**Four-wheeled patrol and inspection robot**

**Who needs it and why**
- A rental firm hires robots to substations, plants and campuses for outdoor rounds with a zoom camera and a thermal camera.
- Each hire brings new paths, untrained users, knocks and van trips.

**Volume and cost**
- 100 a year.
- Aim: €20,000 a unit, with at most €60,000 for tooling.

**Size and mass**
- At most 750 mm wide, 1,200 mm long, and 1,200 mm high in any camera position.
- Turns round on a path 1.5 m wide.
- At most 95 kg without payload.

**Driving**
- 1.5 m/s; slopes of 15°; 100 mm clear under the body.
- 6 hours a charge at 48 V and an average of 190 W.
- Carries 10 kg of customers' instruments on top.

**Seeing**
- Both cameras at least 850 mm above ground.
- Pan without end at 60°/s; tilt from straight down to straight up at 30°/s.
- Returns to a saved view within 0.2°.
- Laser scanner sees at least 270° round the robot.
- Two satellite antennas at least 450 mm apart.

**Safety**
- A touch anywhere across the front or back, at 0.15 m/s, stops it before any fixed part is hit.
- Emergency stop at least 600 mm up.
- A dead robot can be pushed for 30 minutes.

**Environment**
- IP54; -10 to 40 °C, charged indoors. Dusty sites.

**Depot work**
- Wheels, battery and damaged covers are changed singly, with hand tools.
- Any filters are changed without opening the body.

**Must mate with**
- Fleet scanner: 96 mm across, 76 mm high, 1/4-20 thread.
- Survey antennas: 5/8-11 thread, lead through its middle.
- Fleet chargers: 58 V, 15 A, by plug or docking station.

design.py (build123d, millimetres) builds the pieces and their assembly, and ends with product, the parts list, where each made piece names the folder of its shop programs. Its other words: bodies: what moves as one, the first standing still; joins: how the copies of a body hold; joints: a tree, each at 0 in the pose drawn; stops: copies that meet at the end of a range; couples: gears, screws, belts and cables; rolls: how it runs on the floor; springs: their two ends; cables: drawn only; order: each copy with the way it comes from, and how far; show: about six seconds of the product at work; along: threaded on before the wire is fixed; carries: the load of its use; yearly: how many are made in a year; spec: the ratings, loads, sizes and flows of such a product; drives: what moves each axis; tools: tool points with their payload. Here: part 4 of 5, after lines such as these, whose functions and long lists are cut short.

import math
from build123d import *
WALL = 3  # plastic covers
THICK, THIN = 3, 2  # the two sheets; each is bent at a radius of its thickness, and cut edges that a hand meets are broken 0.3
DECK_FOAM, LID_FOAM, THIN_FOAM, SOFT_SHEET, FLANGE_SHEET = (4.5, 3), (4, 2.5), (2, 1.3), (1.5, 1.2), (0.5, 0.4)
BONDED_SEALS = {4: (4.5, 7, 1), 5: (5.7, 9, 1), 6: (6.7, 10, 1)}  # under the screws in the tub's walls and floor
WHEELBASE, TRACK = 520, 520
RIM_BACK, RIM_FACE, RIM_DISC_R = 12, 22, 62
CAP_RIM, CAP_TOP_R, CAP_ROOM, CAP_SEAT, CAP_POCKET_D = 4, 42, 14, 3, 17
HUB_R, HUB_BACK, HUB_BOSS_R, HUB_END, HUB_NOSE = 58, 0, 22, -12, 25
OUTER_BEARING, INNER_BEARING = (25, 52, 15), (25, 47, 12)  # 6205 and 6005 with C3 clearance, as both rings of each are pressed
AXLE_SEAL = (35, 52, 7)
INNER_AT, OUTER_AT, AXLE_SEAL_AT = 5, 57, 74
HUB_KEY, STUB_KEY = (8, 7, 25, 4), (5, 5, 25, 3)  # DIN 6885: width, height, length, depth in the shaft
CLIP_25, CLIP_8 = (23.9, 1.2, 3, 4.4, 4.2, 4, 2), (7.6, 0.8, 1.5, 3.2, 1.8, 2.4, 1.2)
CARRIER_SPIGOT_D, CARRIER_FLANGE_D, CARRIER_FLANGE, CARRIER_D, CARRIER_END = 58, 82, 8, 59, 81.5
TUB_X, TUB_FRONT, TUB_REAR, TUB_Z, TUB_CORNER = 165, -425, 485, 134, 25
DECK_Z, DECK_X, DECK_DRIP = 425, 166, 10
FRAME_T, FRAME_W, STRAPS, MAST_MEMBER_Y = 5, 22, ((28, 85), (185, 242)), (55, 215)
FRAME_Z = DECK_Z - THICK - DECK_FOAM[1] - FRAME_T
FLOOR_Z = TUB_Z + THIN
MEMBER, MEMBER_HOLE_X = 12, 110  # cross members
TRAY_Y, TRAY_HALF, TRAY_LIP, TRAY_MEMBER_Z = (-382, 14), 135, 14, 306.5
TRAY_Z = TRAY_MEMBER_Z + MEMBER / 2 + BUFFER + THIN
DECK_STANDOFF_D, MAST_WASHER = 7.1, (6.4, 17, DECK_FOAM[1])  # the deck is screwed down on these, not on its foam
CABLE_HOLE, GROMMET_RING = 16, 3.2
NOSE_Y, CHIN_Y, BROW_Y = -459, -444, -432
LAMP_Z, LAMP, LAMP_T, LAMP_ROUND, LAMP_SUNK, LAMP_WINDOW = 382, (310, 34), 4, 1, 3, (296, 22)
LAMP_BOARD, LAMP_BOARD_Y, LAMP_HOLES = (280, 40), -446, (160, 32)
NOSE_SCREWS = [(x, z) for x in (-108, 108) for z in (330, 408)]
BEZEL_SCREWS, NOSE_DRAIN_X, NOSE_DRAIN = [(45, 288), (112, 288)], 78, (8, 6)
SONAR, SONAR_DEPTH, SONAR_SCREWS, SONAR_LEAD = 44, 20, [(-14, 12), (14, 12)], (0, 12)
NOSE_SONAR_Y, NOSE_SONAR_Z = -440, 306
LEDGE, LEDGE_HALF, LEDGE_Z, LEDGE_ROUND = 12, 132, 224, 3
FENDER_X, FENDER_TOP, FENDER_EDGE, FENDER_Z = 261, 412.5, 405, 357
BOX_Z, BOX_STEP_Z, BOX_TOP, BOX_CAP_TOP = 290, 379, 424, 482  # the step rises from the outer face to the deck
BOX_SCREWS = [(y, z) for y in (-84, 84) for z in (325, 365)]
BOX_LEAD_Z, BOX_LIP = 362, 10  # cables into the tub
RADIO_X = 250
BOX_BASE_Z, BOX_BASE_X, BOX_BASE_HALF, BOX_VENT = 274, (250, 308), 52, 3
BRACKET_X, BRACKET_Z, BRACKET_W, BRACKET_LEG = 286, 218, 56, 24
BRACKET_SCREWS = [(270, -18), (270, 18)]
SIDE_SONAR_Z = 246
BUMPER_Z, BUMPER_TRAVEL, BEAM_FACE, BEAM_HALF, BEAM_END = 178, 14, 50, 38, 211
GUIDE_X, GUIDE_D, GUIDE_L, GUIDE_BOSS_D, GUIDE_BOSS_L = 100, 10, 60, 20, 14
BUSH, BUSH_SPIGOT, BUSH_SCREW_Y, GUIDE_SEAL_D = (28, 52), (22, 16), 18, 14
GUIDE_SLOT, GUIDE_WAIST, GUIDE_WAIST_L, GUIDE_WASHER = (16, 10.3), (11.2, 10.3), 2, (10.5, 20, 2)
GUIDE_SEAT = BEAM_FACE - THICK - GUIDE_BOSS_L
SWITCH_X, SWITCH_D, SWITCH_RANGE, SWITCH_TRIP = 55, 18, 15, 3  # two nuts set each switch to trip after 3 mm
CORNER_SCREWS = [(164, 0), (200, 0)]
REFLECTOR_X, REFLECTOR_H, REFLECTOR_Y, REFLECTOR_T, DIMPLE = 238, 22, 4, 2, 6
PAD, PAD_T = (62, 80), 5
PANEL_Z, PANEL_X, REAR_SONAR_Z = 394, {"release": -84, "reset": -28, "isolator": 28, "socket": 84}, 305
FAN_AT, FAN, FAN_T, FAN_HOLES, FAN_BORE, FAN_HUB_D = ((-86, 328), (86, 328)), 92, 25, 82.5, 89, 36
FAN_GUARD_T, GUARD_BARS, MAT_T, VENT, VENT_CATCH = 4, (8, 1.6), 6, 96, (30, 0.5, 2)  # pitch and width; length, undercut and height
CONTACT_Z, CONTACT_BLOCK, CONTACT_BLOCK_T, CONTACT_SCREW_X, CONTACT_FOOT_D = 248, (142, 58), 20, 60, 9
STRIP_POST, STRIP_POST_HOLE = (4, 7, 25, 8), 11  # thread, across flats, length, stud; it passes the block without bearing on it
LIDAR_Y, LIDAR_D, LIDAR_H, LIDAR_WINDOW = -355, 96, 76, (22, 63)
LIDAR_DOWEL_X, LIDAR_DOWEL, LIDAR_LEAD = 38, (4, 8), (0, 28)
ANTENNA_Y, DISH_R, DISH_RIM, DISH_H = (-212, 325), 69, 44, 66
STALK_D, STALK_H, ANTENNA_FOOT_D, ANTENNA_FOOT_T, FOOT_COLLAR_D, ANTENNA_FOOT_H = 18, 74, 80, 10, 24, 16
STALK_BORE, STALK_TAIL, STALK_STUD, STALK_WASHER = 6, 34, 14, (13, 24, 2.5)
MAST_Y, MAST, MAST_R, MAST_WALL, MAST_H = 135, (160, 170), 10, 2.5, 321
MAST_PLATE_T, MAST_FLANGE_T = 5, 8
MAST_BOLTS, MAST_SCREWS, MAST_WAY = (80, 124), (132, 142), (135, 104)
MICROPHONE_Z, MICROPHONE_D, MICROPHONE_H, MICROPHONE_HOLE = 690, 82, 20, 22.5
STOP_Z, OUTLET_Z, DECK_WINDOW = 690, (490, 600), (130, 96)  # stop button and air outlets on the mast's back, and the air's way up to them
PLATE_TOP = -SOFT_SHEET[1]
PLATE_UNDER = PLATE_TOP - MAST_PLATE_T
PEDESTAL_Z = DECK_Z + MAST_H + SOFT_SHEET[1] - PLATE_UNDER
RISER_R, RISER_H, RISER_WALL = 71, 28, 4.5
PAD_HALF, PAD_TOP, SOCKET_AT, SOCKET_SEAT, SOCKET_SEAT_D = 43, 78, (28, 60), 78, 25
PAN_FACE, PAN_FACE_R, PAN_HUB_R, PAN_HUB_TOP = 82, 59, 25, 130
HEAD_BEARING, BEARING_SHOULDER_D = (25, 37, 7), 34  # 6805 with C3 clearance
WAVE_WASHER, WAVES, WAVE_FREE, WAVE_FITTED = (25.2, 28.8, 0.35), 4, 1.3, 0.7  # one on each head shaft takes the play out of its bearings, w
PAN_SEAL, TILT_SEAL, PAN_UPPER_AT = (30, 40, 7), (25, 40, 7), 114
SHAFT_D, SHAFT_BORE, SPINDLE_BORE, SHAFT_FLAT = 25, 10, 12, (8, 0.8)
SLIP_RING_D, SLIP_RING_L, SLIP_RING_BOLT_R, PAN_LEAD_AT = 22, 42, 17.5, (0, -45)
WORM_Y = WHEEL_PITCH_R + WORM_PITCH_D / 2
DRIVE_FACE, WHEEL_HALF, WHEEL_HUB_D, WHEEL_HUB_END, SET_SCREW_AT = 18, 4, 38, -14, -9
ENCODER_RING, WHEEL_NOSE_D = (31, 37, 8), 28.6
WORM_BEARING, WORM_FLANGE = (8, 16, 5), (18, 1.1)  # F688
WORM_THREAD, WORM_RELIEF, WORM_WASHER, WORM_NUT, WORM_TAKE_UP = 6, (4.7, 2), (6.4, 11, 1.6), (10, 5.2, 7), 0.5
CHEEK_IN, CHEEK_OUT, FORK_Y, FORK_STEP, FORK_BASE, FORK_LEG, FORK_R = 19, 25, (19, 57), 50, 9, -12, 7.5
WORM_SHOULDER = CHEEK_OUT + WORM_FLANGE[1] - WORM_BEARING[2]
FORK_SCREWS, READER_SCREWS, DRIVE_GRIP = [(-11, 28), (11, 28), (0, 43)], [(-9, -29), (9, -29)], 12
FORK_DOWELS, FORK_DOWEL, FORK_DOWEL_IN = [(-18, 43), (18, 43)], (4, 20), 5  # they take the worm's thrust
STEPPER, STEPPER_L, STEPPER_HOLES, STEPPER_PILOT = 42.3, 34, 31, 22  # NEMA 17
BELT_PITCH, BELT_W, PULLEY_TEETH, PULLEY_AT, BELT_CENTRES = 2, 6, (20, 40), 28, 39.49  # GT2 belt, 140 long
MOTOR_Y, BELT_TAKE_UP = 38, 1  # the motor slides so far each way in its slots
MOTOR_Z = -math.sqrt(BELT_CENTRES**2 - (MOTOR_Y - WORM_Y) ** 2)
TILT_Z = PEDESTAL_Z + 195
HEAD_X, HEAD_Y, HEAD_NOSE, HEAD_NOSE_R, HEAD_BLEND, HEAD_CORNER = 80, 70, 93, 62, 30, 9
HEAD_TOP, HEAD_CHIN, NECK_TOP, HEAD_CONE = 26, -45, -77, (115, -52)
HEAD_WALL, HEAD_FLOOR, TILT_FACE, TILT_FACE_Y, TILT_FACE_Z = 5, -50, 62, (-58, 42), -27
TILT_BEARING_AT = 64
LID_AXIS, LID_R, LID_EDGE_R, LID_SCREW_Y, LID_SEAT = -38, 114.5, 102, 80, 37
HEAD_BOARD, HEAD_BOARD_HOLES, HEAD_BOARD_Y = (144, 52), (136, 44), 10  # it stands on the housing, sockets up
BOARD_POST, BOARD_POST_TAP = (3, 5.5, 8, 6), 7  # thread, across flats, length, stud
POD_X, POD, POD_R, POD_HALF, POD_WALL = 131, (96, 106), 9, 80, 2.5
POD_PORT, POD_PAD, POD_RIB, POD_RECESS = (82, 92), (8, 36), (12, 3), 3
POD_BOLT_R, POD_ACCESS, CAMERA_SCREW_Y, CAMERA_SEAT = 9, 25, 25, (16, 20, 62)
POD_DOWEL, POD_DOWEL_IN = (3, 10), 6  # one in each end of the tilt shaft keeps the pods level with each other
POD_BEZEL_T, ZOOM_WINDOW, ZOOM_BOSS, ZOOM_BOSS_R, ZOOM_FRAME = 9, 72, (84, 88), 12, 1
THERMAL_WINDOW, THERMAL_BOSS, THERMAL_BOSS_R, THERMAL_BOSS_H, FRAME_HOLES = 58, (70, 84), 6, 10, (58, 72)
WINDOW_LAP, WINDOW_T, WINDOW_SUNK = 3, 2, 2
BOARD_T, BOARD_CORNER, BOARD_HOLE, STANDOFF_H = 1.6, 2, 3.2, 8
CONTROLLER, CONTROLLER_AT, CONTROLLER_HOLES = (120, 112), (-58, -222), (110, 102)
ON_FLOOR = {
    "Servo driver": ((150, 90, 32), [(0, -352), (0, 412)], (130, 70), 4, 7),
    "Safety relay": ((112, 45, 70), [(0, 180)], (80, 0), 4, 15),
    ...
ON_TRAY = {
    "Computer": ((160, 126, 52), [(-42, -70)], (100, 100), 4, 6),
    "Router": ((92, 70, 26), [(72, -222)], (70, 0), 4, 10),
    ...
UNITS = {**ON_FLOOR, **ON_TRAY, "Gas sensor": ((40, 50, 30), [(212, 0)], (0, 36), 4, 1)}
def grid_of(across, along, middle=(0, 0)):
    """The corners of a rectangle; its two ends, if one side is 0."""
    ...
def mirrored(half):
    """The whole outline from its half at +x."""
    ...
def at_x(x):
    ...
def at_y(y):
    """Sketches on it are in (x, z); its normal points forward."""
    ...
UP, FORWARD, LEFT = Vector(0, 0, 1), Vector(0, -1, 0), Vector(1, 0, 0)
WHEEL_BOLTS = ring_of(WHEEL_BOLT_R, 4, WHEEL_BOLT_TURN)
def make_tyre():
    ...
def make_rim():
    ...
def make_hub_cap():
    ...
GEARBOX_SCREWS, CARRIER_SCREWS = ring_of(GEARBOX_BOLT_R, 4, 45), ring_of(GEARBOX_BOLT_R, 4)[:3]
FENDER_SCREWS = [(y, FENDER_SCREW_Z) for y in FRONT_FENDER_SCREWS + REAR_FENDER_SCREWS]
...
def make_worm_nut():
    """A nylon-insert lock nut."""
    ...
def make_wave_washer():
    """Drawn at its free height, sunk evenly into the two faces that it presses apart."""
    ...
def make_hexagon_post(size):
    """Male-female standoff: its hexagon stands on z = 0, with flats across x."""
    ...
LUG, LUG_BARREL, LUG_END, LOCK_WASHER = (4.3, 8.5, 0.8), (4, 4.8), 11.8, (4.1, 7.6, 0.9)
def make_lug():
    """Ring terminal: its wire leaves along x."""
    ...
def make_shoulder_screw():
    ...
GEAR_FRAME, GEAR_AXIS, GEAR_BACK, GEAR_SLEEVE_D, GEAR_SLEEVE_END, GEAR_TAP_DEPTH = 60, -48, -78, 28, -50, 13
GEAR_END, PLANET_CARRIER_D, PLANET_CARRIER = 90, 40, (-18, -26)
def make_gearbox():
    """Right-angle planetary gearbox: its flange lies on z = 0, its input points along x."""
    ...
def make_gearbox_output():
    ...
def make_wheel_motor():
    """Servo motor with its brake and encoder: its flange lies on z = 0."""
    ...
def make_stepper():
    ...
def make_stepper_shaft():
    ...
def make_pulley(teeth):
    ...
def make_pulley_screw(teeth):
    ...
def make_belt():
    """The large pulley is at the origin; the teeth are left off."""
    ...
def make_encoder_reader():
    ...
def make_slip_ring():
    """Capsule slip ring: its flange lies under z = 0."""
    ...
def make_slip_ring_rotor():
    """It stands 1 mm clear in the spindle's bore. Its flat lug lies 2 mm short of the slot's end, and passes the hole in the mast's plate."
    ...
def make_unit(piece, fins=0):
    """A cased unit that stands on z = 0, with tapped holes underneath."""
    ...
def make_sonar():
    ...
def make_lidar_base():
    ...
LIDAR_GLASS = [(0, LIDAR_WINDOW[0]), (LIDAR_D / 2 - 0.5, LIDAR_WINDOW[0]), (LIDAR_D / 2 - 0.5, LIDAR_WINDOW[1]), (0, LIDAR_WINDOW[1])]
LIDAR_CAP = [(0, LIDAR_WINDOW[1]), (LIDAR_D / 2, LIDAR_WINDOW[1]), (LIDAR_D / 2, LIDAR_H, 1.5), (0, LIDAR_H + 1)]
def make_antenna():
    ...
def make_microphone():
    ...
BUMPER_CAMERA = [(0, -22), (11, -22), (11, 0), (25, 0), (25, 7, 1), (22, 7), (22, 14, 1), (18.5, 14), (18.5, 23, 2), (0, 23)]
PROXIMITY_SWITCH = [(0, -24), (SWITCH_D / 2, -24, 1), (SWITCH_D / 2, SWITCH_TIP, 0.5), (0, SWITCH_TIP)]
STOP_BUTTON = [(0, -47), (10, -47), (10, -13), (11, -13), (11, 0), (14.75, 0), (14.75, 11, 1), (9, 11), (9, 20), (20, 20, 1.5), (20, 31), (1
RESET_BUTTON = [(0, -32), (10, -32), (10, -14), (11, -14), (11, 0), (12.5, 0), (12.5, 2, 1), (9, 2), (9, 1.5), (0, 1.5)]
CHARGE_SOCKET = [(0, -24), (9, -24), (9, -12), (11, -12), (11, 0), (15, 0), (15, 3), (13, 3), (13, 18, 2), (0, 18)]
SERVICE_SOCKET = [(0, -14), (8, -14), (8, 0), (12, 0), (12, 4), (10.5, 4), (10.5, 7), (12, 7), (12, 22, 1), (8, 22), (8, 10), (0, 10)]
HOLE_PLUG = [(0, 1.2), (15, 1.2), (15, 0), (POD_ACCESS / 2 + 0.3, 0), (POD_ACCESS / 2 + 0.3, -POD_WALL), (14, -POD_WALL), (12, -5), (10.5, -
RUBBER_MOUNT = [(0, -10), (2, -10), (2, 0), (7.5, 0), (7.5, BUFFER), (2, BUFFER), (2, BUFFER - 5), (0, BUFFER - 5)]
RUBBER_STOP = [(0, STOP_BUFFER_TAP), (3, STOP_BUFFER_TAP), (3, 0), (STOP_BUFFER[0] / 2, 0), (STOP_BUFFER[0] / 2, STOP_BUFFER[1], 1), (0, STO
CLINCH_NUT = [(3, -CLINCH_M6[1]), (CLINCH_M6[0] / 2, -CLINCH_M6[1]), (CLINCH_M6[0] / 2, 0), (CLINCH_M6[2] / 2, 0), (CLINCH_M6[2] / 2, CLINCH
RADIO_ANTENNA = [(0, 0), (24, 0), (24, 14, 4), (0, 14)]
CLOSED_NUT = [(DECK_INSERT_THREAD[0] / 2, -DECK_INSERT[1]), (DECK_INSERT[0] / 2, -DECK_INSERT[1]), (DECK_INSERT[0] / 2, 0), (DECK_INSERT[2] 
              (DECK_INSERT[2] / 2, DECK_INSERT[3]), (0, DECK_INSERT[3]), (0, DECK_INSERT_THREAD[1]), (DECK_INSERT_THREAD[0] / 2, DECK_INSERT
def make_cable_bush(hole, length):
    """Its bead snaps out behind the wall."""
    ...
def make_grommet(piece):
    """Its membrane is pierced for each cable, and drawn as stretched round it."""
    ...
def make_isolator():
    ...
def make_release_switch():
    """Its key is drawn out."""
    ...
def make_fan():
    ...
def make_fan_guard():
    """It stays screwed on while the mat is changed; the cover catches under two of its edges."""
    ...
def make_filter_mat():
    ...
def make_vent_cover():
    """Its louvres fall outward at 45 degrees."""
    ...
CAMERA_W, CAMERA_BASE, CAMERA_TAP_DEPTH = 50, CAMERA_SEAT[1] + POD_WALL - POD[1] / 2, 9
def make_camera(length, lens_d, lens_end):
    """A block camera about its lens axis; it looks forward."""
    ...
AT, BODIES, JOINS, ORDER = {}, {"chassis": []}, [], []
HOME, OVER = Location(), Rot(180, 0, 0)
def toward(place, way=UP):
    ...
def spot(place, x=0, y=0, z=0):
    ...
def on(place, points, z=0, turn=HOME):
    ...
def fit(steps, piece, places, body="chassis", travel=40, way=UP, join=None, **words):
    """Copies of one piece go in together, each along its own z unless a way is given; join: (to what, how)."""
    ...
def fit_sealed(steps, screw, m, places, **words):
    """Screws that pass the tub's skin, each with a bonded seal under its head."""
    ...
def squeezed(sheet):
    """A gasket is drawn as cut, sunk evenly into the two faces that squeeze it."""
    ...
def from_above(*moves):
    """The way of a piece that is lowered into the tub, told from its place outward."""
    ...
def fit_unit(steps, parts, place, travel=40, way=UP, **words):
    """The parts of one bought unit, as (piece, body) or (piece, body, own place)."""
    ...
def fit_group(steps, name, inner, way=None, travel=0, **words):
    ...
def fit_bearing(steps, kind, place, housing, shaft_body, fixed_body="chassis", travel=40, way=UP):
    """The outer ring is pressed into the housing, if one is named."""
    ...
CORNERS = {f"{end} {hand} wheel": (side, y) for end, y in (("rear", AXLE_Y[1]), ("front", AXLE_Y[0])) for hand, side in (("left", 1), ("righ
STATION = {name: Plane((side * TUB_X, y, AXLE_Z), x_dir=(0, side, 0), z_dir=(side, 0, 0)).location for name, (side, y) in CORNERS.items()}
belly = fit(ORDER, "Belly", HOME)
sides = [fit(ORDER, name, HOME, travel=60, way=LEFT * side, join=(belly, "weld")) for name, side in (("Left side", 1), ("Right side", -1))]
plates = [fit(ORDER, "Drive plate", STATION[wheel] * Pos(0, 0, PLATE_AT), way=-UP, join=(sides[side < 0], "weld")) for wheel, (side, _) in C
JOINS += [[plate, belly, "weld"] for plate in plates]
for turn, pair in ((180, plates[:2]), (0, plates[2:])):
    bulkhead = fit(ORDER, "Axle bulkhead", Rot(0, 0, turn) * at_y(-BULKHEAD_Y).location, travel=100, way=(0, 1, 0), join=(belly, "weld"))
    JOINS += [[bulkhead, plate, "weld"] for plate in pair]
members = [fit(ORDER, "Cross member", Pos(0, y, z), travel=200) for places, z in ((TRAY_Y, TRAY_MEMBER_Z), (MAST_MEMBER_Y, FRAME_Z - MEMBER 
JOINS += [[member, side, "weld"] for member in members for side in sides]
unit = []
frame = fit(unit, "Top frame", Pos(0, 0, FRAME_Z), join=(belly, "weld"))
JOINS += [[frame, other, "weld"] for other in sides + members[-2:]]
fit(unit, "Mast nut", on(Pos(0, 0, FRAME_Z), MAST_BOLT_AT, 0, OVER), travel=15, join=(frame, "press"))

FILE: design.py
fit(unit, "Deck standoff", on(Pos(0, 0, FRAME_Z), DECK_SCREWS), travel=15, way=-UP, join=(frame, "press"))
fit_group(ORDER, "top frame", unit, UP, 40)

# Bumpers, while the tub is still empty
BUMPERS = {"front bumper": FRONT_WALL.location * Pos(0, BUMPER_Z), "rear bumper": REAR_WALL.location * Pos(0, BUMPER_Z)}
INSIDE_WALL = Pos(0, 0, -THIN) * OVER
for body, wall in BUMPERS.items():
    lowered = from_above(toward(wall, -60 * UP))
    fit(ORDER, "Guide gasket", on(wall, GUIDES, BUSH_FACE, squeezed(SOFT_SHEET)), **lowered)
    fit(ORDER, "Guide bush", on(wall, GUIDES), **lowered)
    fit_sealed(ORDER, "Cover screw", 4, on(wall, GUIDE_FIXINGS))
    fit(ORDER, "Guide seal", on(wall, GUIDES, GUIDE_SEAL_AT - THIN_FOAM[0]), **lowered)
    fit(ORDER, "Bumper switch", on(wall, SWITCHES))
    fit(ORDER, "Switch nut", on(wall, SWITCHES))
    fit(ORDER, "Switch nut", on(wall, SWITCHES, 0, INSIDE_WALL), **lowered)
    fit(ORDER, "Bumper grommet", wall * Pos(*BUMPER_LEAD), join=(belly, "snap"))
    fit(ORDER, "Buffer washer", on(wall, STOP_BUFFERS))
    fit(ORDER, "Bumper buffer", on(wall, STOP_BUFFERS, MAST_WASHER[2]))
    fit_sealed(ORDER, "Buffer screw", 6, on(wall, STOP_BUFFERS, 0, INSIDE_WALL), **from_above(toward(wall, -80 * UP)))
    fit(ORDER, "Guide washer", on(wall, GUIDES))
    fit(ORDER, "Bumper spring", on(wall, GUIDES, GUIDE_WASHER[2]))
    unit = []
    beam = fit(unit, "Bumper beam", wall, body)
    fit(unit, "Guide boss", on(wall, GUIDES, GUIDE_SEAT), body, way=-UP, join=(beam, "weld"))
    fit(unit, "Bumper pad", wall * Pos(0, 0, BEAM_FACE), body)
    fit(unit, "Driving camera", wall * Pos(0, 0, BEAM_FACE + PAD_T), body)
    fit(unit, "Panel nut", wall * Pos(0, 0, BEAM_FACE - THICK) * OVER, body)
    for piece, side, end in (("Left wing", 1, wall), ("Right wing", -1, wall * Rot(0, 0, 180))):
        corner = fit(unit, "Bumper corner", end, body)
        fit(unit, "Corner screw", on(end, CORNER_SCREWS, BEAM_FACE - THICK, OVER), body)
        wing = fit(unit, piece, wall, body, way=LEFT * side, join=(corner, "glue"))
        fit(unit, "Reflector", end * Pos(0, side * REFLECTOR_Y), body, way=(1, 0, 1), join=(wing, "glue"))
    fit_group(ORDER, body, unit, toward(wall), 50)
    fit(ORDER, "Guide screw", on(wall, GUIDES, GUIDE_SEAT, OVER), body, **from_above(toward(wall, -80 * UP), (0, 0, 60), toward(wall, -25 * UP)))
ledge = FRONT_WALL.location * Pos(0, LEDGE_Z)
fit(ORDER, "Ledge", ledge)
fit_sealed(ORDER, "Ledge screw", 4, on(ledge, LEDGE_SCREWS, 0, INSIDE_WALL), **from_above(toward(ledge, -80 * UP)))

# Wheel drives: the bearing unit is screwed on first, and the gearmotor slid on its axle and into its pilot. The rear ones go in first, under the cross members.
# Towing and lashing straps go round the necks of the bearing housings.
SPUN = {name: STATION[name] * Rot(0, 0, 90 if y > 0 else -90) for name, (side, y) in CORNERS.items()}
GEARMOTOR = {name: STATION[name] * Pos(0, 0, PLATE_AT) * Rot(0, 0, 180 if side * y > 0 else 0) for name, (side, y) in CORNERS.items()}
MOTOR_FLANGE = {name: Plane(spot(place, GEAR_END, 0, GEAR_AXIS), x_dir=UP, z_dir=toward(place, LEFT)).location for name, place in GEARMOTOR.items()}
for wheel, (side, y) in CORNERS.items():
    station, spun = STATION[wheel], SPUN[wheel]
    unit = []
    housing = fit(unit, "Bearing housing", station)
    races = [fit_bearing(unit, "6205", station * Pos(0, 0, OUTER_AT), housing, wheel)]
    fit(unit, "Axle seal", station * Pos(0, 0, AXLE_SEAL_AT + AXLE_SEAL[2]) * OVER, way=-UP, join=(housing, "press"))
    axle = fit(unit, "Axle", spun, wheel, 140)
    races.append(fit_bearing(unit, "6005", station * Pos(0, 0, INNER_AT), housing, wheel, travel=70, way=-UP))
    JOINS += [[race, axle, "press"] for race in races]
    fit(unit, "Circlip 25", spun * Pos(0, 0, AXLE_CLIP_AT), wheel, 60, -UP)
    for piece, (key, z, d) in zip(("Hub key", "Gearbox key"), AXLE_KEYS):
        fit(unit, piece, spun * Pos(d / 2 - key[3], 0, z) * Rot(0, 90, 0), wheel)
    fit(unit, "Housing gasket", station * squeezed(FLANGE_SHEET), travel=70, way=-UP)
    fit_group(ORDER, f"{wheel} bearing unit", unit, LEFT * side, 70)
    fit_sealed(ORDER, "Housing screw", 5, on(station, CARRIER_SCREWS, CARRIER_FLANGE), travel=120)
    fit_unit(ORDER, [("Gearbox", "chassis"), ("Wheel motor", "chassis", MOTOR_FLANGE[wheel]), ("Gearbox output", wheel, spun * Pos(0, 0, PLATE_AT))],
             GEARMOTOR[wheel], **from_above((-45 * side, 0, 0), (0, -290 if y > 0 else 50, 0)))
    fit_sealed(ORDER, "Gearbox screw", 5, on(station, GEARBOX_SCREWS, CARRIER_FLANGE), travel=120)

# Rear panel
rear = REAR_WALL.location
for piece, key in (("Release switch", "release"), ("Reset button", "reset"), ("Isolator", "isolator"), ("Charge socket", "socket")):
    fit(ORDER, piece, rear * Pos(PANEL_X[key], PANEL_Z), travel=70)
    fit(ORDER, "Panel nut", rear * Pos(PANEL_X[key], PANEL_Z) * INSIDE_WALL, travel=70)


def fit_vents(steps, places, screw):
    guards = [fit(steps, "Fan guard", place) for place in places]
    fit(steps, screw, [hole for place in places for hole in on(place, VENT_SCREWS, FAN_GUARD_T)])
    fit(steps, "Filter mat", [place * Pos(0, 0, FAN_GUARD_T) for place in places])
    for place, guard in zip(places, guards):
        fit(steps, "Vent cover", place, join=(guard, "snap"))


def fit_sonar(steps, place, wall):
    fit(steps, "Sonar", place)
    fit(steps, "Sonar screw", on(place, SONAR_SCREWS, -wall, OVER))


fit(ORDER, "Fan", on(rear, FAN_AT, 0, INSIDE_WALL), **from_above((0, -70, 0)))
fit_vents(ORDER, on(rear, FAN_AT), "Fan screw")
fit(ORDER, "Sonar gasket", rear * Pos(0, REAR_SONAR_Z) * squeezed(SOFT_SHEET))
fit_sonar(ORDER, rear * Pos(0, REAR_SONAR_Z, SOFT_SHEET[1]), THIN + SOFT_SHEET[1])
unit = []
block = fit(unit, "Contact block", rear * Pos(0, CONTACT_Z))
rows, post_end = shifted(STRIP_ROWS, 0, CONTACT_Z), STRIP_AT - STRIP_POST[2]
fit(unit, "Contact strip", on(rear, rows, STRIP_AT))
fit(unit, "Strip screw", on(rear, STRIP_SCREWS, WELL_FLOOR, OVER))
fit(unit, "Strip post", on(rear, rows, STRIP_AT, OVER))
resin = fit(unit, "Contact potting", rear * Pos(0, CONTACT_Z), join=(block, "glue"), in_place="poured")
JOINS += [[resin, f"{piece}-{k}", "glue"] for piece in ("Contact strip", "Strip post") for k in range(1, len(rows) + 1)]
for piece, z in (("Strip lug", post_end), ("Lug washer", post_end - LUG[2]), ("Lug screw", post_end - LUG[2] - LOCK_WASHER[2])):
    fit(unit, piece, on(rear, rows, z, OVER))  # the charging current passes from metal to metal, with no nylon in the clamp
fit(unit, "Contact gasket", rear * Pos(0, CONTACT_Z) * squeezed(THIN_FOAM), way=-UP)
fit_group(ORDER, "charging contacts", unit, toward(rear), 30)
fit_sealed(ORDER, "Block screw", 4, on(rear, CONTACT_SCREWS, 0, INSIDE_WALL))

# Covers, screwed on from inside the tub
front, unit = FRONT_WALL.location, []
fit(ORDER, "Nose grommet", front * Pos(*NOSE_LEAD), join=(belly, "snap"))
for piece in ("Left bezel", "Right bezel"):
    fit(ORDER, piece, HOME, travel=70, way=FORWARD)
nose = fit(unit, "Nose", HOME)
fit(unit, "Lamp lens", at_y(NOSE_Y + LAMP_SUNK).location * Pos(0, LAMP_Z), join=(nose, "glue"))
lamp = at_y(LAMP_BOARD_Y + BOARD_T).location
fit(unit, "Lamp board", lamp * Pos(0, LAMP_Z), way=-UP)
fit(unit, "Board screw", on(lamp, LAMP_SCREWS, 0, OVER))
fit_sonar(unit, at_y(NOSE_SONAR_Y).location * Pos(0, NOSE_SONAR_Z), WALL)
fit_group(ORDER, "nose", unit, FORWARD, 40)
fit_sealed(ORDER, "Cover screw", 4, on(front, NOSE_SCREWS + mirrored(BEZEL_SCREWS), 0, INSIDE_WALL), **from_above((0, 70, 0)))
for (hand, side), sheet in zip((("left", 1), ("right", -1)), sides):
    turned = Rot(0, 0, 0 if side > 0 else 180)
    inside, lowered = turned * at_x(TUB_X - THICK).location, from_above((-45 * side, 0, 0), (0, -10, 0))
    for end in ("Front", "Rear"):
        fit(ORDER, f"{end} {hand} fender", HOME, travel=60, way=LEFT * side)
    fit_sealed(ORDER, "Cover screw", 4, on(inside, [(side * y, z) for y, z in FENDER_SCREWS], 0, OVER), **lowered)
    fit(ORDER, "Side grommet", turned * at_x(TUB_X).location * Pos(0, BOX_LEAD_Z), join=(sheet, "snap"))
    unit, base = [], []
    box = fit(unit, "Side box", turned)
    fit(unit, "Radio antenna", turned * Pos(RADIO_X, 0, FENDER_TOP), join=(box, "glue"))
    fit(unit, "Side box cap", turned, travel=70, join=(box, "glue"))
    floor = fit(base, "Side box base", turned, join=(box, "glue"))
    fit(base, "Gas sensor", on(turned, UNITS["Gas sensor"][1], BOX_Z))
    fit(base, "Unit screw", on(turned, GAS_SCREWS, BOX_Z - WALL, OVER))
    fit(base, "Sonar bracket", turned, way=-UP)
    fit(base, "Cable bush 8", turned * Pos(BRACKET_SCREWS[0][0], 0, BOX_BASE_Z - THICK) * OVER, travel=9, join=(floor, "snap"))
    fit(base, "Cover screw", on(turned, BRACKET_SCREWS, BOX_BASE_Z - THICK, OVER), travel=80)
    fit_sonar(base, turned * at_x(BRACKET_X).location * Pos(0, SIDE_SONAR_Z), THICK)
    fit_group(unit, f"{hand} box base", base, -UP, 50)
    fit_group(ORDER, f"{hand} side box", unit, LEFT * side, 100)
    fit_sealed(ORDER, "Cover screw", 4, on(inside, BOX_SCREWS, 0, OVER), **from_above((-45 * side, 0, 0), (0, -70, 0)))

# Mast: welded to its part of the deck, which stays on
top = Pos(0, 0, DECK_Z)
fit(ORDER, "Deck gasket", Pos(0, 0, FRAME_Z + FRAME_T) * squeezed(DECK_FOAM))
fit(ORDER, "Mast washer", on(HOME, MAST_BOLT_AT, FRAME_Z + FRAME_T))
unit, foot = [], top * Pos(0, MAST_Y)
mast = fit(unit, "Mast", foot)
mast_back = fit(unit, "Mast back", foot, way=(-1, 1, 0), join=(mast, "weld"))
for piece, place, way in (("Mast foot", foot, -UP), ("Mast ring", foot * Pos(0, 0, MAST_H - MAST_FLANGE_T), UP), ("Mast deck", HOME, -UP)):
    JOINS.append([fit(unit, piece, place, way=way, join=(mast, "weld")), mast_back, "weld"])
for piece, turn, z in (("Microphone", 0, MICROPHONE_Z), ("Stop button", 180, STOP_Z)):
    place = Pos(0, MAST_Y, z) * Rot(0, 0, turn) * at_y(-MAST_END).location
    fit(unit, piece, place, travel=60)
    fit(unit, "Panel nut", place * Pos(0, 0, -MAST_WALL) * OVER, travel=60)
fit_vents(unit, on(foot * Rot(0, 0, 180) * at_y(-MAST_END).location, OUTLETS), "Vent screw")
fit_group(ORDER, "mast", unit, UP, 60)
fit(ORDER, "Mast bolt", on(top, MAST_BOLT_AT, MAST_FLANGE_T), travel=360)
fit(ORDER, "Deck screw", on(top, deck_screws("Mast deck")))
fit(ORDER, "Mast gasket", foot * Pos(0, 0, MAST_H) * squeezed(SOFT_SHEET))

# Head
PEDESTAL, HEAD = Pos(0, MAST_Y, PEDESTAL_Z), Pos(0, MAST_Y, TILT_Z)
WHEEL_AT = {"pan": PEDESTAL * Pos(0, 0, PAN_WHEEL_Z), "tilt": HEAD * Pos(TILT_WHEEL_X, 0, 0) * Rot(0, 90, 0)}
DRIVE = {"pan": WHEEL_AT["pan"], "tilt": WHEEL_AT["tilt"] * Rot(0, 0, 180)}  # the tilt belt lies under the lid
CARRIED_BY, MOVES = {"pan": "chassis", "tilt": "head"}, {"pan": "head", "tilt": "pods"}
WORM_AT, MOTOR_AT = (Plane(origin, x_dir=FORWARD, z_dir=LEFT).location for origin in ((0, WORM_Y, 0), (CHEEK_IN, MOTOR_Y, MOTOR_Z)))
BELT_AT = Plane((PULLEY_AT + PULLEY_HUB + 4.5, WORM_Y, 0), x_dir=(0, MOTOR_Y - WORM_Y, MOTOR_Z), z_dir=LEFT).location


def fit_worm_drive(steps, axis, casting, way_out):
    """Bracket, worm, motor and belt as one unit, on two dowels; then the wheel, swung into mesh and packed with worm-gear grease, and the encoder.
    The bracket's screws stay slack until the wheel's shaft is located; then the bracket is slid in to set the backlash, and they are tightened."""
    drive, fixed, worm_body, rotor = DRIVE[axis], CARRIED_BY[axis], f"{axis} worm", f"{axis} motor"
    worm_at, motor_at, unit, wheel_unit = drive * WORM_AT, drive * MOTOR_AT, [], []
    fit(steps, "Bracket dowel", on(drive, FORK_DOWELS, DRIVE_FACE - FORK_DOWEL_IN), fixed, 70, join=(casting, "press"))
    fit(unit, "Worm bracket", drive, fixed)
    worm = fit(unit, "Worm", worm_at, worm_body, 70)
    races = [fit_bearing(unit, "F688", end * Pos(0, 0, WORM_SHOULDER), None, worm_body, fixed) for end in (worm_at, worm_at * OVER)]
    JOINS.append([races[0], worm, "press"])
    fit(unit, "Circlip 8", worm_at * Pos(0, 0, WORM_CLIP_AT), worm_body)
    fit(unit, "Worm washer", worm_at * OVER * Pos(0, 0, WORM_CLIP_AT), worm_body)
    fit(unit, "Worm nut", worm_at * OVER * Pos(0, 0, WORM_CLIP_AT + WORM_WASHER[2]), worm_body)
    fit_unit(unit, [("Stepper", fixed), ("Stepper shaft", rotor)], motor_at, 60, -UP)
    fit(unit, "Stepper screw", on(motor_at, grid_of(STEPPER_HOLES, STEPPER_HOLES), CHEEK_OUT - CHEEK_IN), fixed)
    for piece, body, place in (("Worm pulley", worm_body, worm_at * Pos(0, 0, PULLEY_AT)), ("Motor pulley", rotor, motor_at * Pos(0, 0, PULLEY_AT - CHEEK_IN))):
        fit_unit(unit, [(piece, body), (f"{piece} screw", body)], place)
    fit(unit, "Belt", drive * BELT_AT, fixed, in_place="wound")  # an endless belt, slipped over the pulleys while the motor is slid in
    fit_group(steps, f"{axis} drive", unit, path=[toward(drive, -(FORK_DOWEL_IN + 1) * UP), list(way_out * 110)])
    fit(steps, "Bracket screw", on(drive, FORK_SCREWS, DRIVE_FACE + DRIVE_GRIP), fixed, 70)
    hub = fit(wheel_unit, "Worm wheel hub", WHEEL_AT[axis] * Rot(0, 0, 90), MOVES[axis])
    fit(wheel_unit, "Worm wheel", WHEEL_AT[axis] * Rot(0, 0, 90), MOVES[axis], join=(hub, "press"))
    fit(wheel_unit, "Encoder ring", drive * Pos(0, 0, WHEEL_HALF), MOVES[axis], join=(hub, "glue"))
    fit_group(steps, f"{axis} wheel", wheel_unit, path=[toward(drive, 11 * FORWARD), list(way_out * 110)])
    fit(steps, "Encoder reader", drive, fixed, path=[toward(drive, -UP), toward(drive, (11 if axis == "pan" else 2) * FORWARD), list(way_out * 110)])
    fit(steps, "Reader screw", on(drive, READER_SCREWS, DRIVE_FACE + DRIVE_GRIP), fixed, 70)


def fit_set_screw(steps, axis):
    fit(steps, "Wheel set screw", WHEEL_AT[axis] * FLAT_SIDE.location * Pos(0, SET_SCREW_AT, SHAFT_D / 2 - SHAFT_FLAT[1] + 6), MOVES[axis], 20)


head = []
pedestal = fit(head, "Pedestal", PEDESTAL)
for z, way in ((PAN_FACE, -UP), (PAN_UPPER_AT, UP)):
    fit_bearing(head, "6805", PEDESTAL * Pos(0, 0, z), pedestal, "head", travel=100, way=way)
fit(head, "Pan seal", PEDESTAL * Pos(0, 0, PAN_HUB_TOP) * OVER, way=-UP, join=(pedestal, "press"))
fit_worm_drive(head, "pan", pedestal, -UP)
fit(head, "Pan spindle", PEDESTAL, "head", 150)
fit(head, "Wave washer", PEDESTAL * Pos(0, 0, SPINDLE_CLIP_AT + CLIP_25[1]), "head", 70, -UP)
fit(head, "Circlip 25", PEDESTAL * Pos(0, 0, SPINDLE_CLIP_AT), "head", 70, -UP)
fit_set_screw(head, "pan")
fit(head, "Key hole plug", PEDESTAL * FLAT_SIDE.location * Pos(0, KEY_HOLE_Z, RISER_R + 2))
fit(head, "Service socket", PEDESTAL * at_y(-SOCKET_SEAT).location * Pos(*SOCKET_AT))
fit(head, "Pedestal gasket", PEDESTAL * Pos(0, 0, PLATE_TOP) * squeezed(SOFT_SHEET), way=-UP)
under = PEDESTAL * Pos(0, 0, PLATE_UNDER)
plate = fit(head, "Mast plate", under, way=-UP)
fit(head, "Cable bush 16", under * Pos(*PAN_LEAD_AT) * OVER, join=(plate, "snap"))
fit(head, "Pedestal screw", on(under, PEDESTAL_SCREWS, 0, OVER))
fit_unit(head, [("Slip ring", "chassis"), ("Slip ring rotor", "head")], under, way=-UP)
fit(head, "Slip ring screw", on(under, SLIP_RING_SCREWS, -2.4, OVER), travel=60)
fit_group(ORDER, "pedestal", head, UP, 80)
fit(ORDER, "Plate screw", on(PEDESTAL, grid_of(*MAST_SCREWS), PLATE_TOP), travel=150)

housing = fit(ORDER, "Head housing", HEAD, "head", 60)
fit(ORDER, "Spindle screw", on(HEAD, SPINDLE_SCREWS, HEAD_FLOOR), "head", 110)
fit(ORDER, "Drain screw", HEAD * DRAIN.location, "head", 12)
fit_worm_drive(ORDER, "tilt", housing, UP)
unit, tilt_axis = [], HEAD * Rot(0, 90, 0)
shaft = fit(unit, "Tilt shaft", tilt_axis, "pods")
fit(unit, "Circlip 25", tilt_axis * Pos(0, 0, HUB_CLIP_AT) * Rot(0, 0, 180), "pods", 70)
fit_group(ORDER, "tilt shaft", unit, -LEFT, 180)
fit(ORDER, "Wheel spacer", tilt_axis * Pos(0, 0, TILT_FACE), "pods")
for side in (1, -1):
    end = HEAD * Rot(0, 90 * side, 0)
    fit_bearing(ORDER, "6805", end * Pos(0, 0, TILT_BEARING_AT), housing, "pods", "head")
    if side < 0:
        fit(ORDER, "Wave washer", end * Pos(0, 0, TILT_CLIP_AT), "pods")
    fit(ORDER, "Circlip 25", end * Pos(0, 0, TILT_CLIP_AT + WAVE_FITTED * (side < 0)), "pods")
    fit(ORDER, "Tilt seal", end * Pos(0, 0, HEAD_X) * OVER, "head", way=-UP, join=(housing, "press"))
fit_set_screw(ORDER, "tilt")
POD_END = POD_HALF + SOFT_SHEET[1]
for side, hand, sensor, boss_h in ((1, "Left", "Zoom", ZOOM_FRAME), (-1, "Right", "Thermal", THERMAL_BOSS_H)):
    middle = HEAD * Pos(side * POD_X, 0, 0)
    pod, face, back = middle * Rot(0, 0, 0 if side > 0 else 180), middle * at_y(-POD_END).location, middle * Rot(0, 0, 180) * at_y(-POD_END).location
    fit(ORDER, "Pod O-ring", pod * at_x(TILT_END - POD_X - 0.45 * POD_RING[1]).location, "pods")
    fit(ORDER, "Pod dowel", pod * at_x(TILT_END - POD_X - POD_DOWEL_IN).location * Pos(0, POD_BOLT_R), "pods", join=(shaft, "press"))
    tube = fit(ORDER, "Pod", pod, "pods", way=LEFT)
    fit(ORDER, "Pod bolt", on(pod * at_x(POD_PAD[0] - POD[0] / 2).location, POD_BOLTS), "pods", 120)
    fit(ORDER, "Cable bush 10", pod * at_x(POD_PAD[0] - POD[0] / 2).location, "pods", 120, join=(tube, "snap"))
    fit(ORDER, "Hole plug", pod * at_x(POD[0] / 2).location, "pods", join=(tube, "snap"))
    fit(ORDER, "Camera seat", middle * Pos(0, 0, CAMERA_BASE - CAMERA_SEAT[1] / 2), "pods", 140, FORWARD)
    fit(ORDER, f"{sensor} camera", middle, "pods", 150, FORWARD)
    fit(ORDER, "Camera screw", on(middle, CAMERA_SCREWS, -POD[1] / 2, OVER), "pods")  # tightened from outside, once the camera is aimed
    for end in (face, back):
        fit(ORDER, "Pod gasket", end * Pos(0, 0, -SOFT_SHEET[1]) * squeezed(SOFT_SHEET), "pods")
    unit, holder, holder_at = [], "Zoom bezel", face
    if sensor == "Thermal":
        holder, holder_at = "Window frame", face * Pos(0, 0, POD_BEZEL_T + SOFT_SHEET[1])
        fit(ORDER, "Thermal bezel", face, "pods")
        fit(ORDER, "Frame gasket", face * Pos(0, 0, POD_BEZEL_T) * squeezed(SOFT_SHEET), "pods")
    bezel = fit(unit, holder, holder_at, "pods")
    fit(unit, f"{sensor} window", face * Pos(0, 0, POD_BEZEL_T + boss_h - WINDOW_SUNK - WINDOW_T), "pods", way=-UP, join=(bezel, "glue"))
    fit_group(ORDER, f"{sensor.lower()} front", unit, FORWARD, 30)
    if sensor == "Thermal":
        fit(ORDER, "Frame screw", on(holder_at, FRAME_SCREWS, FRAME_SCREW_SEAT), "pods")
    fit(ORDER, "Bezel screw", on(face, POD_PORTS, POD_SCREW_SEAT), "pods")
    fit(ORDER, "Pod cover", back, "pods")
    fit(ORDER, "Pod cover screw", on(back, POD_PORTS, THICK), "pods")
    fit(ORDER, f"{hand} hood", middle, "pods", way=(side, 0, 1))
    fit(ORDER, "Hood screw", on(middle, HOOD_SCREWS, POD_TOP + THIN), "pods")
fit(ORDER, "Lid gasket", HEAD * Pos(0, 0, HEAD_TOP) * squeezed(LID_FOAM), "head")
fit(ORDER, "Board post", on(HEAD, HEAD_BOARD_SCREWS, HEAD_TOP), "head")
fit(ORDER, "Head board", HEAD * Pos(0, HEAD_BOARD_Y, HEAD_TOP + BOARD_POST[2]), "head")
fit(ORDER, "Standoff screw", on(HEAD, HEAD_BOARD_SCREWS, HEAD_TOP + BOARD_POST[2] + BOARD_T), "head")
fit(ORDER, "Head lid", HEAD, "head", 60)  # it carries nothing, and goes on when all leads are plugged in
fit(ORDER, "Lid screw", on(HEAD, LID_SCREWS, LID_SEAT), "head", 60)

# Power parts on the floor and electronics on the tray go in, and come out, through the hatches.
LOWERED_ASIDE = {"Servo driver": ((95, 35), (1, -30)), "Safety relay": ((1, 90),), "Inertial unit": ((1, -100),)}  # up and along: past bulkheads, cross members and straps
for piece, (_, places, _, m, _) in ON_FLOOR.items():
    for k, (x, y) in enumerate(places):  # the rear driver is turned, so that its plugs face forward
        up, along = LOWERED_ASIDE[piece][k] if piece in LOWERED_ASIDE else (0, 0)
        fit(ORDER, piece, Pos(x, y, FLOOR_Z) * Rot(0, 0, 180 * k), **from_above(*[(0, 0, up), (0, along, 0)] * bool(along)))
    fit_sealed(ORDER, "Battery screw" if m == 6 else "Unit screw", m, on(Pos(0, 0, TUB_Z), feet(piece), 0, OVER))
fit(ORDER, "Rubber mount", on(HOME, TRAY_SCREWS, TRAY_MEMBER_Z + MEMBER / 2), travel=130)
unit, deck_of_tray = [], Pos(0, 0, TRAY_Z)
tray = fit(unit, "Tray", HOME)
fit(unit, "Standoff", on(deck_of_tray, CONTROLLER_SCREWS, -THIN), way=-UP, join=(tray, "press"))
fit(unit, "Controller board", deck_of_tray * Pos(*CONTROLLER_AT, STANDOFF_H - THIN))

fit(unit, "Standoff screw", on(deck_of_tray, CONTROLLER_SCREWS, STANDOFF_H - THIN + BOARD_T))
for piece, (_, places, *_) in ON_TRAY.items():
    fit(unit, piece, on(deck_of_tray, places))
fit(unit, "Unit screw", on(deck_of_tray, [p for piece in ON_TRAY for p in feet(piece)], -THIN, OVER))
fit_group(ORDER, "tray", unit, UP, 130)
fit(ORDER, "Tray screw", on(deck_of_tray, TRAY_SCREWS), travel=120)

# Hatches
for hatch, y in zip(("Front hatch", "Rear hatch"), ANTENNA_Y):
    unit, foot = [], top * Pos(0, y)
    sheet = fit(unit, hatch, HOME)
    if hatch == "Front hatch":
        lidar = top * Pos(0, LIDAR_Y)
        fit(unit, "Deck insert", on(top, DECK_INSERTS, -THICK, OVER), join=(sheet, "press"))
        fit(unit, "Lidar dowel", on(top, LIDAR_DOWELS, -THICK), join=(sheet, "press"))
        fit(unit, "Lidar grommet", lidar * Pos(*LIDAR_LEAD), join=(sheet, "snap"))
        fit_unit(unit, [(piece, "chassis") for piece in ("Lidar base", "Lidar window", "Lidar cap")], lidar)
        fit(unit, "Lidar screw", lidar * Pos(0, 0, -THICK) * OVER)
    fit(unit, "Foot O-ring", foot * Pos(0, 0, 0.42 * FOOT_RING[1]))
    fit(unit, "Antenna foot", foot)
    fit(unit, "Antenna stalk", foot * Pos(0, 0, ANTENNA_FOOT_H))
    fit(unit, "Satellite antenna", foot * Pos(0, 0, ANTENNA_FOOT_H + STALK_H))  # screwed on while its lead hangs free
    fit(unit, "Stalk washer", foot * Pos(0, 0, -THICK) * OVER)
    fit(unit, "Stalk nut", foot * Pos(0, 0, -THICK - STALK_WASHER[2]) * OVER)
    fit_group(ORDER, hatch.lower(), unit, path=[[0, 0, 10], [0, 20, 0]] * (hatch == "Rear hatch") + [[0, 0, 60]])  # the rear one slides in under the air outlets
    fit(ORDER, "Deck screw", on(top, deck_screws(hatch)))

# Hubs and wheels
for wheel, (side, y) in CORNERS.items():
    middle, unit = SPUN[wheel] * Pos(0, 0, TRACK / 2 - TUB_X), []
    fit(ORDER, "Hub", middle, wheel, 50)
    fit(ORDER, "Axle washer", middle * Pos(0, 0, HUB_NOSE), wheel)
    fit(ORDER, "Axle screw", middle * Pos(0, 0, HUB_NOSE + 2.5), wheel)
    fit(unit, "Rim", middle, wheel)
    fit(unit, "Tyre", middle, wheel, 90)
    fit_group(ORDER, wheel, unit, LEFT * side, 90)
    fit(ORDER, "Hub cap", middle * Pos(0, 0, RIM_FACE), wheel)
    fit(ORDER, "Wheel bolt", on(middle, WHEEL_BOLTS, RIM_FACE + CAP_SEAT), wheel)

# All machine screws have a locking patch; those in the deck, the head and the pods also have a sealing ring in the head
SCREWS = {
    "Housing screw": ("ISO4762", 5, 20), "Gearbox screw": ("ISO4762", 5, 30), "Wheel bolt": ("ISO4762", 8, 25), "Axle screw": ("ISO7380", 10, 25),
    "Cover screw": ("TAPPING", 4.2, 16), "Corner screw": ("TAPPING", 4.2, 13), "Block screw": ("TAPPING", 4.2, 13), "Board screw": ("TAPPING", 2.9, 9.5),
    "Fan screw": ("TAPPING", 4.8, 16), "Vent screw": ("TAPPING", 4.8, 9.5), "Sonar screw": ("ISO7380", 3, 8), "Strip screw": ("ISO4762", 3, 12), "Unit screw": ("ISO7380", 4, 10), "Battery screw": ("ISO7380", 6, 12),
    "Standoff screw": ("ISO7380", 3, 6), "Tray screw": ("ISO7380", 4, 6), "Deck screw": ("ISO10642", 4, 10), "Mast bolt": ("ISO4762", 6, 25),
    "Plate screw": ("ISO10642", 5, 14), "Pedestal screw": ("ISO10642", 5, 16), "Slip ring screw": ("ISO7380", 4, 8), "Key hole plug": ("ISO4026", 6, 6),
    "Stepper screw": ("ISO4762", 3, 10), "Bracket screw": ("ISO4762", 4, 20), "Reader screw": ("ISO4762", 3, 20), "Wheel set screw": ("ISO4026", 5, 6),
    "Spindle screw": ("ISO4762", 5, 14), "Drain screw": ("ISO7380", 4, 6), "Pod bolt": ("ISO4762", 3, 12), "Camera screw": ("ISO7380", 3, 30),
    "Bezel screw": ("ISO4762", 3, 12), "Pod cover screw": ("ISO7380", 3, 12), "Hood screw": ("ISO7380", 3, 6), "Lid screw": ("ISO4762", 4, 20),
    "Buffer screw": ("ISO7380", 6, 12), "Ledge screw": ("ISO7380", 4, 8), "Lug screw": ("ISO7380", 4, 8), "Frame screw": ("ISO4762", 3, 10),
}


def copies(piece, shape):
    return [place * shape for place in AT[piece]]


def screws(piece):
    return copies(piece, make_screw(*SCREWS[piece]))


def units(piece, fins=0):
    return copies(piece, make_unit(piece, fins))


if __name__ == "__main__":
    assembly = Compound(children=[
        *copies("Belly", make_belly()),  # Belly
        *copies("Left side", make_left_side()),  # Left side
        *copies("Right side", make_right_side()),  # Right side
        *copies("Cross member", make_cross_member()),  # Cross member
        *copies("Top frame", make_top_frame()),  # Top frame
        *copies("Mast nut", make_turned(CLINCH_NUT)),  # Mast nut
        *copies("Deck standoff", make_ring(4, DECK_STANDOFF_D, FRAME_T + DECK_FOAM[1])),  # Deck standoff
        *copies("Drive plate", make_drive_plate()),  # Drive plate
        *copies("Axle bulkhead", make_axle_bulkhead()),  # Axle bulkhead
        *copies("Gearbox", make_gearbox()),  # Gearbox
        *copies("Wheel motor", make_wheel_motor()),  # Wheel motor
        *copies("Gearbox output", make_gearbox_output()),  # Gearbox output
        *copies("Bearing housing", make_bearing_housing()),  # Bearing housing
        *copies("Bearing 6205 outer ring", make_outer_race(OUTER_BEARING)),  # Bearing 6205 outer ring
        *copies("Bearing 6205 inner ring", make_inner_race(OUTER_BEARING)),  # Bearing 6205 inner ring
        *copies("Axle seal", make_shaft_seal(AXLE_SEAL)),  # Axle seal
        *copies("Axle", make_axle()),  # Axle
        *copies("Bearing 6005 outer ring", make_outer_race(INNER_BEARING)),  # Bearing 6005 outer ring
        *copies("Bearing 6005 inner ring", make_inner_race(INNER_BEARING)),  # Bearing 6005 inner ring
        *copies("Circlip 25", make_circlip(CLIP_25)),  # Circlip 25
        *copies("Hub key", make_key(HUB_KEY)),  # Hub key
        *copies("Gearbox key", make_key(STUB_KEY)),  # Gearbox key
        *copies("Housing gasket", make_housing_gasket()),  # Housing gasket
        *copies("Bonded seal 5", make_ring(*BONDED_SEALS[5])),  # Bonded seal 5
        *copies("Guide bush", make_guide_bush()),  # Guide bush
        *copies("Guide gasket", make_guide_gasket()),  # Guide gasket
        *copies("Guide washer", make_ring(*GUIDE_WASHER)),  # Guide washer
        *copies("Guide seal", make_ring(GUIDE_D, GUIDE_SEAL_D, THIN_FOAM[0])),  # Guide seal
        *copies("Bumper switch", make_turned(PROXIMITY_SWITCH)),  # Bumper switch
        *copies("Switch nut", make_round_nut(SWITCH_D, 24, 4)),  # Switch nut
        *copies("Bumper grommet", make_grommet("Bumper grommet")),  # Bumper grommet
        *copies("Buffer washer", make_ring(*MAST_WASHER)),  # Buffer washer
        *copies("Bumper buffer", make_turned(RUBBER_STOP)),  # Bumper buffer
        *copies("Bumper spring", make_bumper_spring()),  # Bumper spring
        *copies("Bumper beam", make_bumper_beam()),  # Bumper beam
        *copies("Guide boss", make_guide_boss()),  # Guide boss
        *copies("Bumper pad", make_bumper_pad()),  # Bumper pad
        *copies("Driving camera", make_turned(BUMPER_CAMERA)),  # Driving camera
        *copies("Panel nut", make_round_nut(22, 28, 3.5)),  # Panel nut
        *copies("Bumper corner", make_bumper_corner()),  # Bumper corner
        *copies("Left wing", make_left_wing()),  # Left wing
        *copies("Reflector", make_reflector()),  # Reflector
        *copies("Right wing", make_right_wing()),  # Right wing
        *copies("Guide screw", make_shoulder_screw()),  # Guide screw
        *copies("Ledge", make_ledge()),  # Ledge
        *copies("Release switch", make_release_switch()),  # Release switch
        *copies("Stop button", make_turned(STOP_BUTTON)),  # Stop button
        *copies("Reset button", make_turned(RESET_BUTTON)),  # Reset button
        *copies("Isolator", make_isolator()),  # Isolator
        *copies("Charge socket", make_turned(CHARGE_SOCKET)),  # Charge socket
        *copies("Fan", make_fan()),  # Fan
        *copies("Fan guard", make_fan_guard()),  # Fan guard
        *copies("Filter mat", make_filter_mat()),  # Filter mat
        *copies("Vent cover", make_vent_cover()),  # Vent cover
        *copies("Sonar gasket", make_sonar_gasket()),  # Sonar gasket
        *copies("Sonar", make_sonar()),  # Sonar
        *copies("Contact block", make_contact_block()),  # Contact block
        *copies("Contact strip", make_contact_strip()),  # Contact strip
        *copies("Strip post", make_hexagon_post(STRIP_POST)),  # Strip post
        *copies("Contact potting", make_contact_potting()),  # Contact potting
        *copies("Strip lug", make_lug()),  # Strip lug
        *copies("Lug washer", make_ring(*LOCK_WASHER)),  # Lug washer
        *copies("Contact gasket", make_contact_gasket()),  # Contact gasket
        *copies("Bonded seal 4", make_ring(*BONDED_SEALS[4])),  # Bonded seal 4
        *copies("Nose grommet", make_grommet("Nose grommet")),  # Nose grommet
        *copies("Left bezel", make_left_bezel()),  # Left bezel
        *copies("Right bezel", make_right_bezel()),  # Right bezel
        *copies("Nose", make_nose()),  # Nose
        *copies("Lamp lens", make_lamp_lens()),  # Lamp lens
        *copies("Lamp board", make_lamp_board()),  # Lamp board
        *copies("Front left fender", make_front_left_fender()),  # Front left fender
        *copies("Rear left fender", make_rear_left_fender()),  # Rear left fender
        *copies("Side grommet", make_grommet("Side grommet")),  # Side grommet
        *copies("Side box", make_side_box()),  # Side box
        *copies("Radio antenna", make_turned(RADIO_ANTENNA)),  # Radio antenna
        *copies("Side box cap", make_side_box_cap()),  # Side box cap
        *copies("Side box base", make_side_box_base()),  # Side box base
        *units("Gas sensor"),  # Gas sensor
        *copies("Sonar bracket", make_sonar_bracket()),  # Sonar bracket
        *copies("Cable bush 8", make_cable_bush(SONAR_LEAD_D, THICK + WALL)),  # Cable bush 8
        *copies("Front right fender", make_front_right_fender()),  # Front right fender
        *copies("Rear right fender", make_rear_right_fender()),  # Rear right fender
        *copies("Deck gasket", make_deck_gasket()),  # Deck gasket
        *copies("Mast washer", make_ring(*MAST_WASHER)),  # Mast washer
        *copies("Mast", make_mast()),  # Mast
        *copies("Mast back", make_mast_back()),  # Mast back
        *copies("Mast foot", make_mast_foot()),  # Mast foot
        *copies("Mast ring", make_mast_ring()),  # Mast ring
        *copies("Mast deck", make_mast_deck()),  # Mast deck
        *copies("Microphone", make_microphone()),  # Microphone
        *copies("Mast gasket", make_mast_gasket()),  # Mast gasket
        *copies("Pedestal", make_pedestal()),  # Pedestal
        *copies("Bearing 6805 outer ring", make_outer_race(HEAD_BEARING)),  # Bearing 6805 outer ring
        *copies("Bearing 6805 inner ring", make_inner_race(HEAD_BEARING)),  # Bearing 6805 inner ring
        *copies("Pan seal", make_shaft_seal(PAN_SEAL)),  # Pan seal
        *copies("Bracket dowel", make_dowel(FORK_DOWEL)),  # Bracket dowel
        *copies("Worm bracket", make_worm_bracket()),  # Worm bracket
        *copies("Worm", make_worm()),  # Worm
        *copies("Bearing F688 outer ring", make_outer_race(WORM_BEARING, WORM_FLANGE)),  # Bearing F688 outer ring
        *copies("Bearing F688 inner ring", make_inner_race(WORM_BEARING)),  # Bearing F688 inner ring
        *copies("Circlip 8", make_circlip(CLIP_8)),  # Circlip 8
        *copies("Worm washer", make_ring(*WORM_WASHER)),  # Worm washer
        *copies("Worm nut", make_worm_nut()),  # Worm nut
        *copies("Stepper", make_stepper()),  # Stepper
        *copies("Stepper shaft", make_stepper_shaft()),  # Stepper shaft
        *copies("Worm pulley", make_pulley(40)),  # Worm pulley
        *copies("Worm pulley screw", make_pulley_screw(40)),  # Worm pulley screw
        *copies("Motor pulley", make_pulley(20)),  # Motor pulley
        *copies("Motor pulley screw", make_pulley_screw(20)),  # Motor pulley screw
        *copies("Belt", make_belt()),  # Belt
        *copies("Worm wheel hub", make_worm_wheel_hub()),  # Worm wheel hub
        *copies("Worm wheel", make_worm_wheel()),  # Worm wheel
        *copies("Encoder ring", make_ring(*ENCODER_RING)),  # Encoder ring
        *copies("Encoder reader", make_encoder_reader()),  # Encoder reader
        *copies("Pan spindle", make_pan_spindle()),  # Pan spindle
        *copies("Wave washer", make_wave_washer()),  # Wave washer
        *copies("Service socket", make_turned(SERVICE_SOCKET)),  # Service socket
        *copies("Pedestal gasket", make_pedestal_gasket()),  # Pedestal gasket
        *copies("Mast plate", make_mast_plate()),  # Mast plate
        *copies("Cable bush 16", make_cable_bush(CABLE_HOLE, MAST_PLATE_T)),  # Cable bush 16
        *copies("Slip ring", make_slip_ring()),  # Slip ring
        *copies("Slip ring rotor", make_slip_ring_rotor()),  # Slip ring rotor
        *copies("Head housing", make_head_housing()),  # Head housing
        *copies("Tilt shaft", make_tilt_shaft()),  # Tilt shaft
        *copies("Wheel spacer", make_wheel_spacer()),  # Wheel spacer
        *copies("Tilt seal", make_shaft_seal(TILT_SEAL)),  # Tilt seal
        *copies("Pod O-ring", make_o_ring(POD_RING)),  # Pod O-ring
        *copies("Pod dowel", make_dowel(POD_DOWEL)),  # Pod dowel
        *copies("Pod", make_pod()),  # Pod
        *copies("Cable bush 10", make_cable_bush(SHAFT_BORE, POD_PAD[0] - POD_RECESS)),  # Cable bush 10
        *copies("Hole plug", make_turned(HOLE_PLUG)),  # Hole plug
        *copies("Camera seat", make_camera_seat()),  # Camera seat
        *copies("Zoom camera", make_camera(96, 54, 80)),  # Zoom camera
        *copies("Pod gasket", make_pod_gasket()),  # Pod gasket
        *copies("Zoom bezel", make_zoom_bezel()),  # Zoom bezel
        *copies("Zoom window", make_ring(0, ZOOM_WINDOW + 2 * WINDOW_LAP, WINDOW_T)),  # Zoom window
        *copies("Pod cover", make_pod_cover()),  # Pod cover
        *copies("Left hood", make_left_hood()),  # Left hood
        *copies("Thermal camera", make_camera(70, 50, 76)),  # Thermal camera
        *copies("Thermal bezel", make_thermal_bezel()),  # Thermal bezel
        *copies("Frame gasket", make_frame_gasket()),  # Frame gasket
        *copies("Window frame", make_window_frame()),  # Window frame
        *copies("Thermal window", make_ring(0, THERMAL_WINDOW + 2 * WINDOW_LAP, WINDOW_T)),  # Thermal window
        *copies("Right hood", make_right_hood()),  # Right hood
        *copies("Lid gasket", make_lid_gasket()),  # Lid gasket
        *copies("Head lid", make_head_lid()),  # Head lid
        *copies("Board post", make_hexagon_post(BOARD_POST)),  # Board post
        *copies("Head board", make_head_board()),  # Head board
        *units("Servo driver", fins=14),  # Servo driver
        *units("Safety relay"),  # Safety relay
        *units("Inertial unit"),  # Inertial unit
        *units("Contactor"),  # Contactor
        *units("Fuse block"),  # Fuse block
        *units("Dock diode"),  # Dock diode
        *units("Brake economiser"),  # Brake economiser
        *units("Standby pack"),  # Standby pack
        *units("Battery"),  # Battery
        *copies("Bonded seal 6", make_ring(*BONDED_SEALS[6])),  # Bonded seal 6
        *copies("Rubber mount", make_turned(RUBBER_MOUNT)),  # Rubber mount
        *copies("Tray", make_tray()),  # Tray
        *copies("Standoff", make_ring(3, STANDOFF_D, STANDOFF_H)),  # Standoff
        *copies("Controller board", make_controller_board()),  # Controller board
        *units("Computer", fins=16),  # Computer
        *units("Router"),  # Router
        *units("Satellite receiver"),  # Satellite receiver
        *units("Converter 24 V", fins=7),  # Converter 24 V
        *units("Converter 12 V", fins=7),  # Converter 12 V
        *units("Converter 5 V", fins=7),  # Converter 5 V
        *copies("Front hatch", make_front_hatch()),  # Front hatch
        *copies("Deck insert", make_turned(CLOSED_NUT)),  # Deck insert
        *copies("Lidar dowel", make_dowel(LIDAR_DOWEL)),  # Lidar dowel
        *copies("Lidar grommet", make_grommet("Lidar grommet")),  # Lidar grommet
        *copies("Lidar base", make_lidar_base()),  # Lidar base
        *copies("Lidar window", make_turned(LIDAR_GLASS)),  # Lidar window
        *copies("Lidar cap", make_turned(LIDAR_CAP)),  # Lidar cap
        *copies("Lidar screw", make_screw("ISO7380", 6.35, 12.7)),  # Lidar screw
        *copies("Foot O-ring", make_o_ring(FOOT_RING)),  # Foot O-ring
        *copies("Antenna foot", make_antenna_foot()),  # Antenna foot
        *copies("Antenna stalk", make_antenna_stalk()),  # Antenna stalk
        *copies("Stalk washer", make_ring(*STALK_WASHER)),  # Stalk washer
        *copies("Stalk nut", make_nut(STALK_THREAD, 18, 10.8)),  # Stalk nut
        *copies("Satellite antenna", make_antenna()),  # Satellite antenna
        *copies("Rear hatch", make_rear_hatch()),  # Rear hatch
        *copies("Hub", make_hub()),  # Hub
        *copies("Axle washer", make_ring(10.5, 30, 2.5)),  # Axle washer
        *copies("Rim", make_rim()),  # Rim
        *copies("Tyre", make_tyre()),  # Tyre
        *copies("Hub cap", make_hub_cap()),  # Hub cap
        *screws("Housing screw"),  # Housing screw
        *screws("Gearbox screw"),  # Gearbox screw
        *screws("Corner screw"),  # Corner screw
        *screws("Fan screw"),  # Fan screw
        *screws("Vent screw"),  # Vent screw
        *screws("Sonar screw"),  # Sonar screw
        *screws("Strip screw"),  # Strip screw
        *screws("Block screw"),  # Block screw
        *screws("Board screw"),  # Board screw
        *screws("Cover screw"),  # Cover screw
        *screws("Unit screw"),  # Unit screw
        *screws("Mast bolt"),  # Mast bolt
        *screws("Deck screw"),  # Deck screw
        *screws("Stepper screw"),  # Stepper screw
        *screws("Bracket screw"),  # Bracket screw
        *screws("Reader screw"),  # Reader screw
        *screws("Wheel set screw"),  # Wheel set screw
        *screws("Key hole plug"),  # Key hole plug
        *screws("Pedestal screw"),  # Pedestal screw
        *screws("Slip ring screw"),  # Slip ring screw
        *screws("Plate screw"),  # Plate screw
        *screws("Spindle screw"),  # Spindle screw
        *screws("Drain screw"),  # Drain screw
        *screws("Pod bolt"),  # Pod bolt
        *screws("Camera screw"),  # Camera screw
        *screws("Bezel screw"),  # Bezel screw
        *screws("Frame screw"),  # Frame screw
        *screws("Pod cover screw"),  # Pod cover screw
        *screws("Hood screw"),  # Hood screw
        *screws("Lid screw"),  # Lid screw
        *screws("Battery screw"),  # Battery screw
        *screws("Standoff screw"),  # Standoff screw
        *screws("Tray screw"),  # Tray screw
        *screws("Axle screw"),  # Axle screw
        *screws("Wheel bolt"),  # Wheel bolt
        *screws("Buffer screw"),  # Buffer screw
        *screws("Ledge screw"),  # Ledge screw
        *screws("Lug screw"),  # Lug screw
    ])
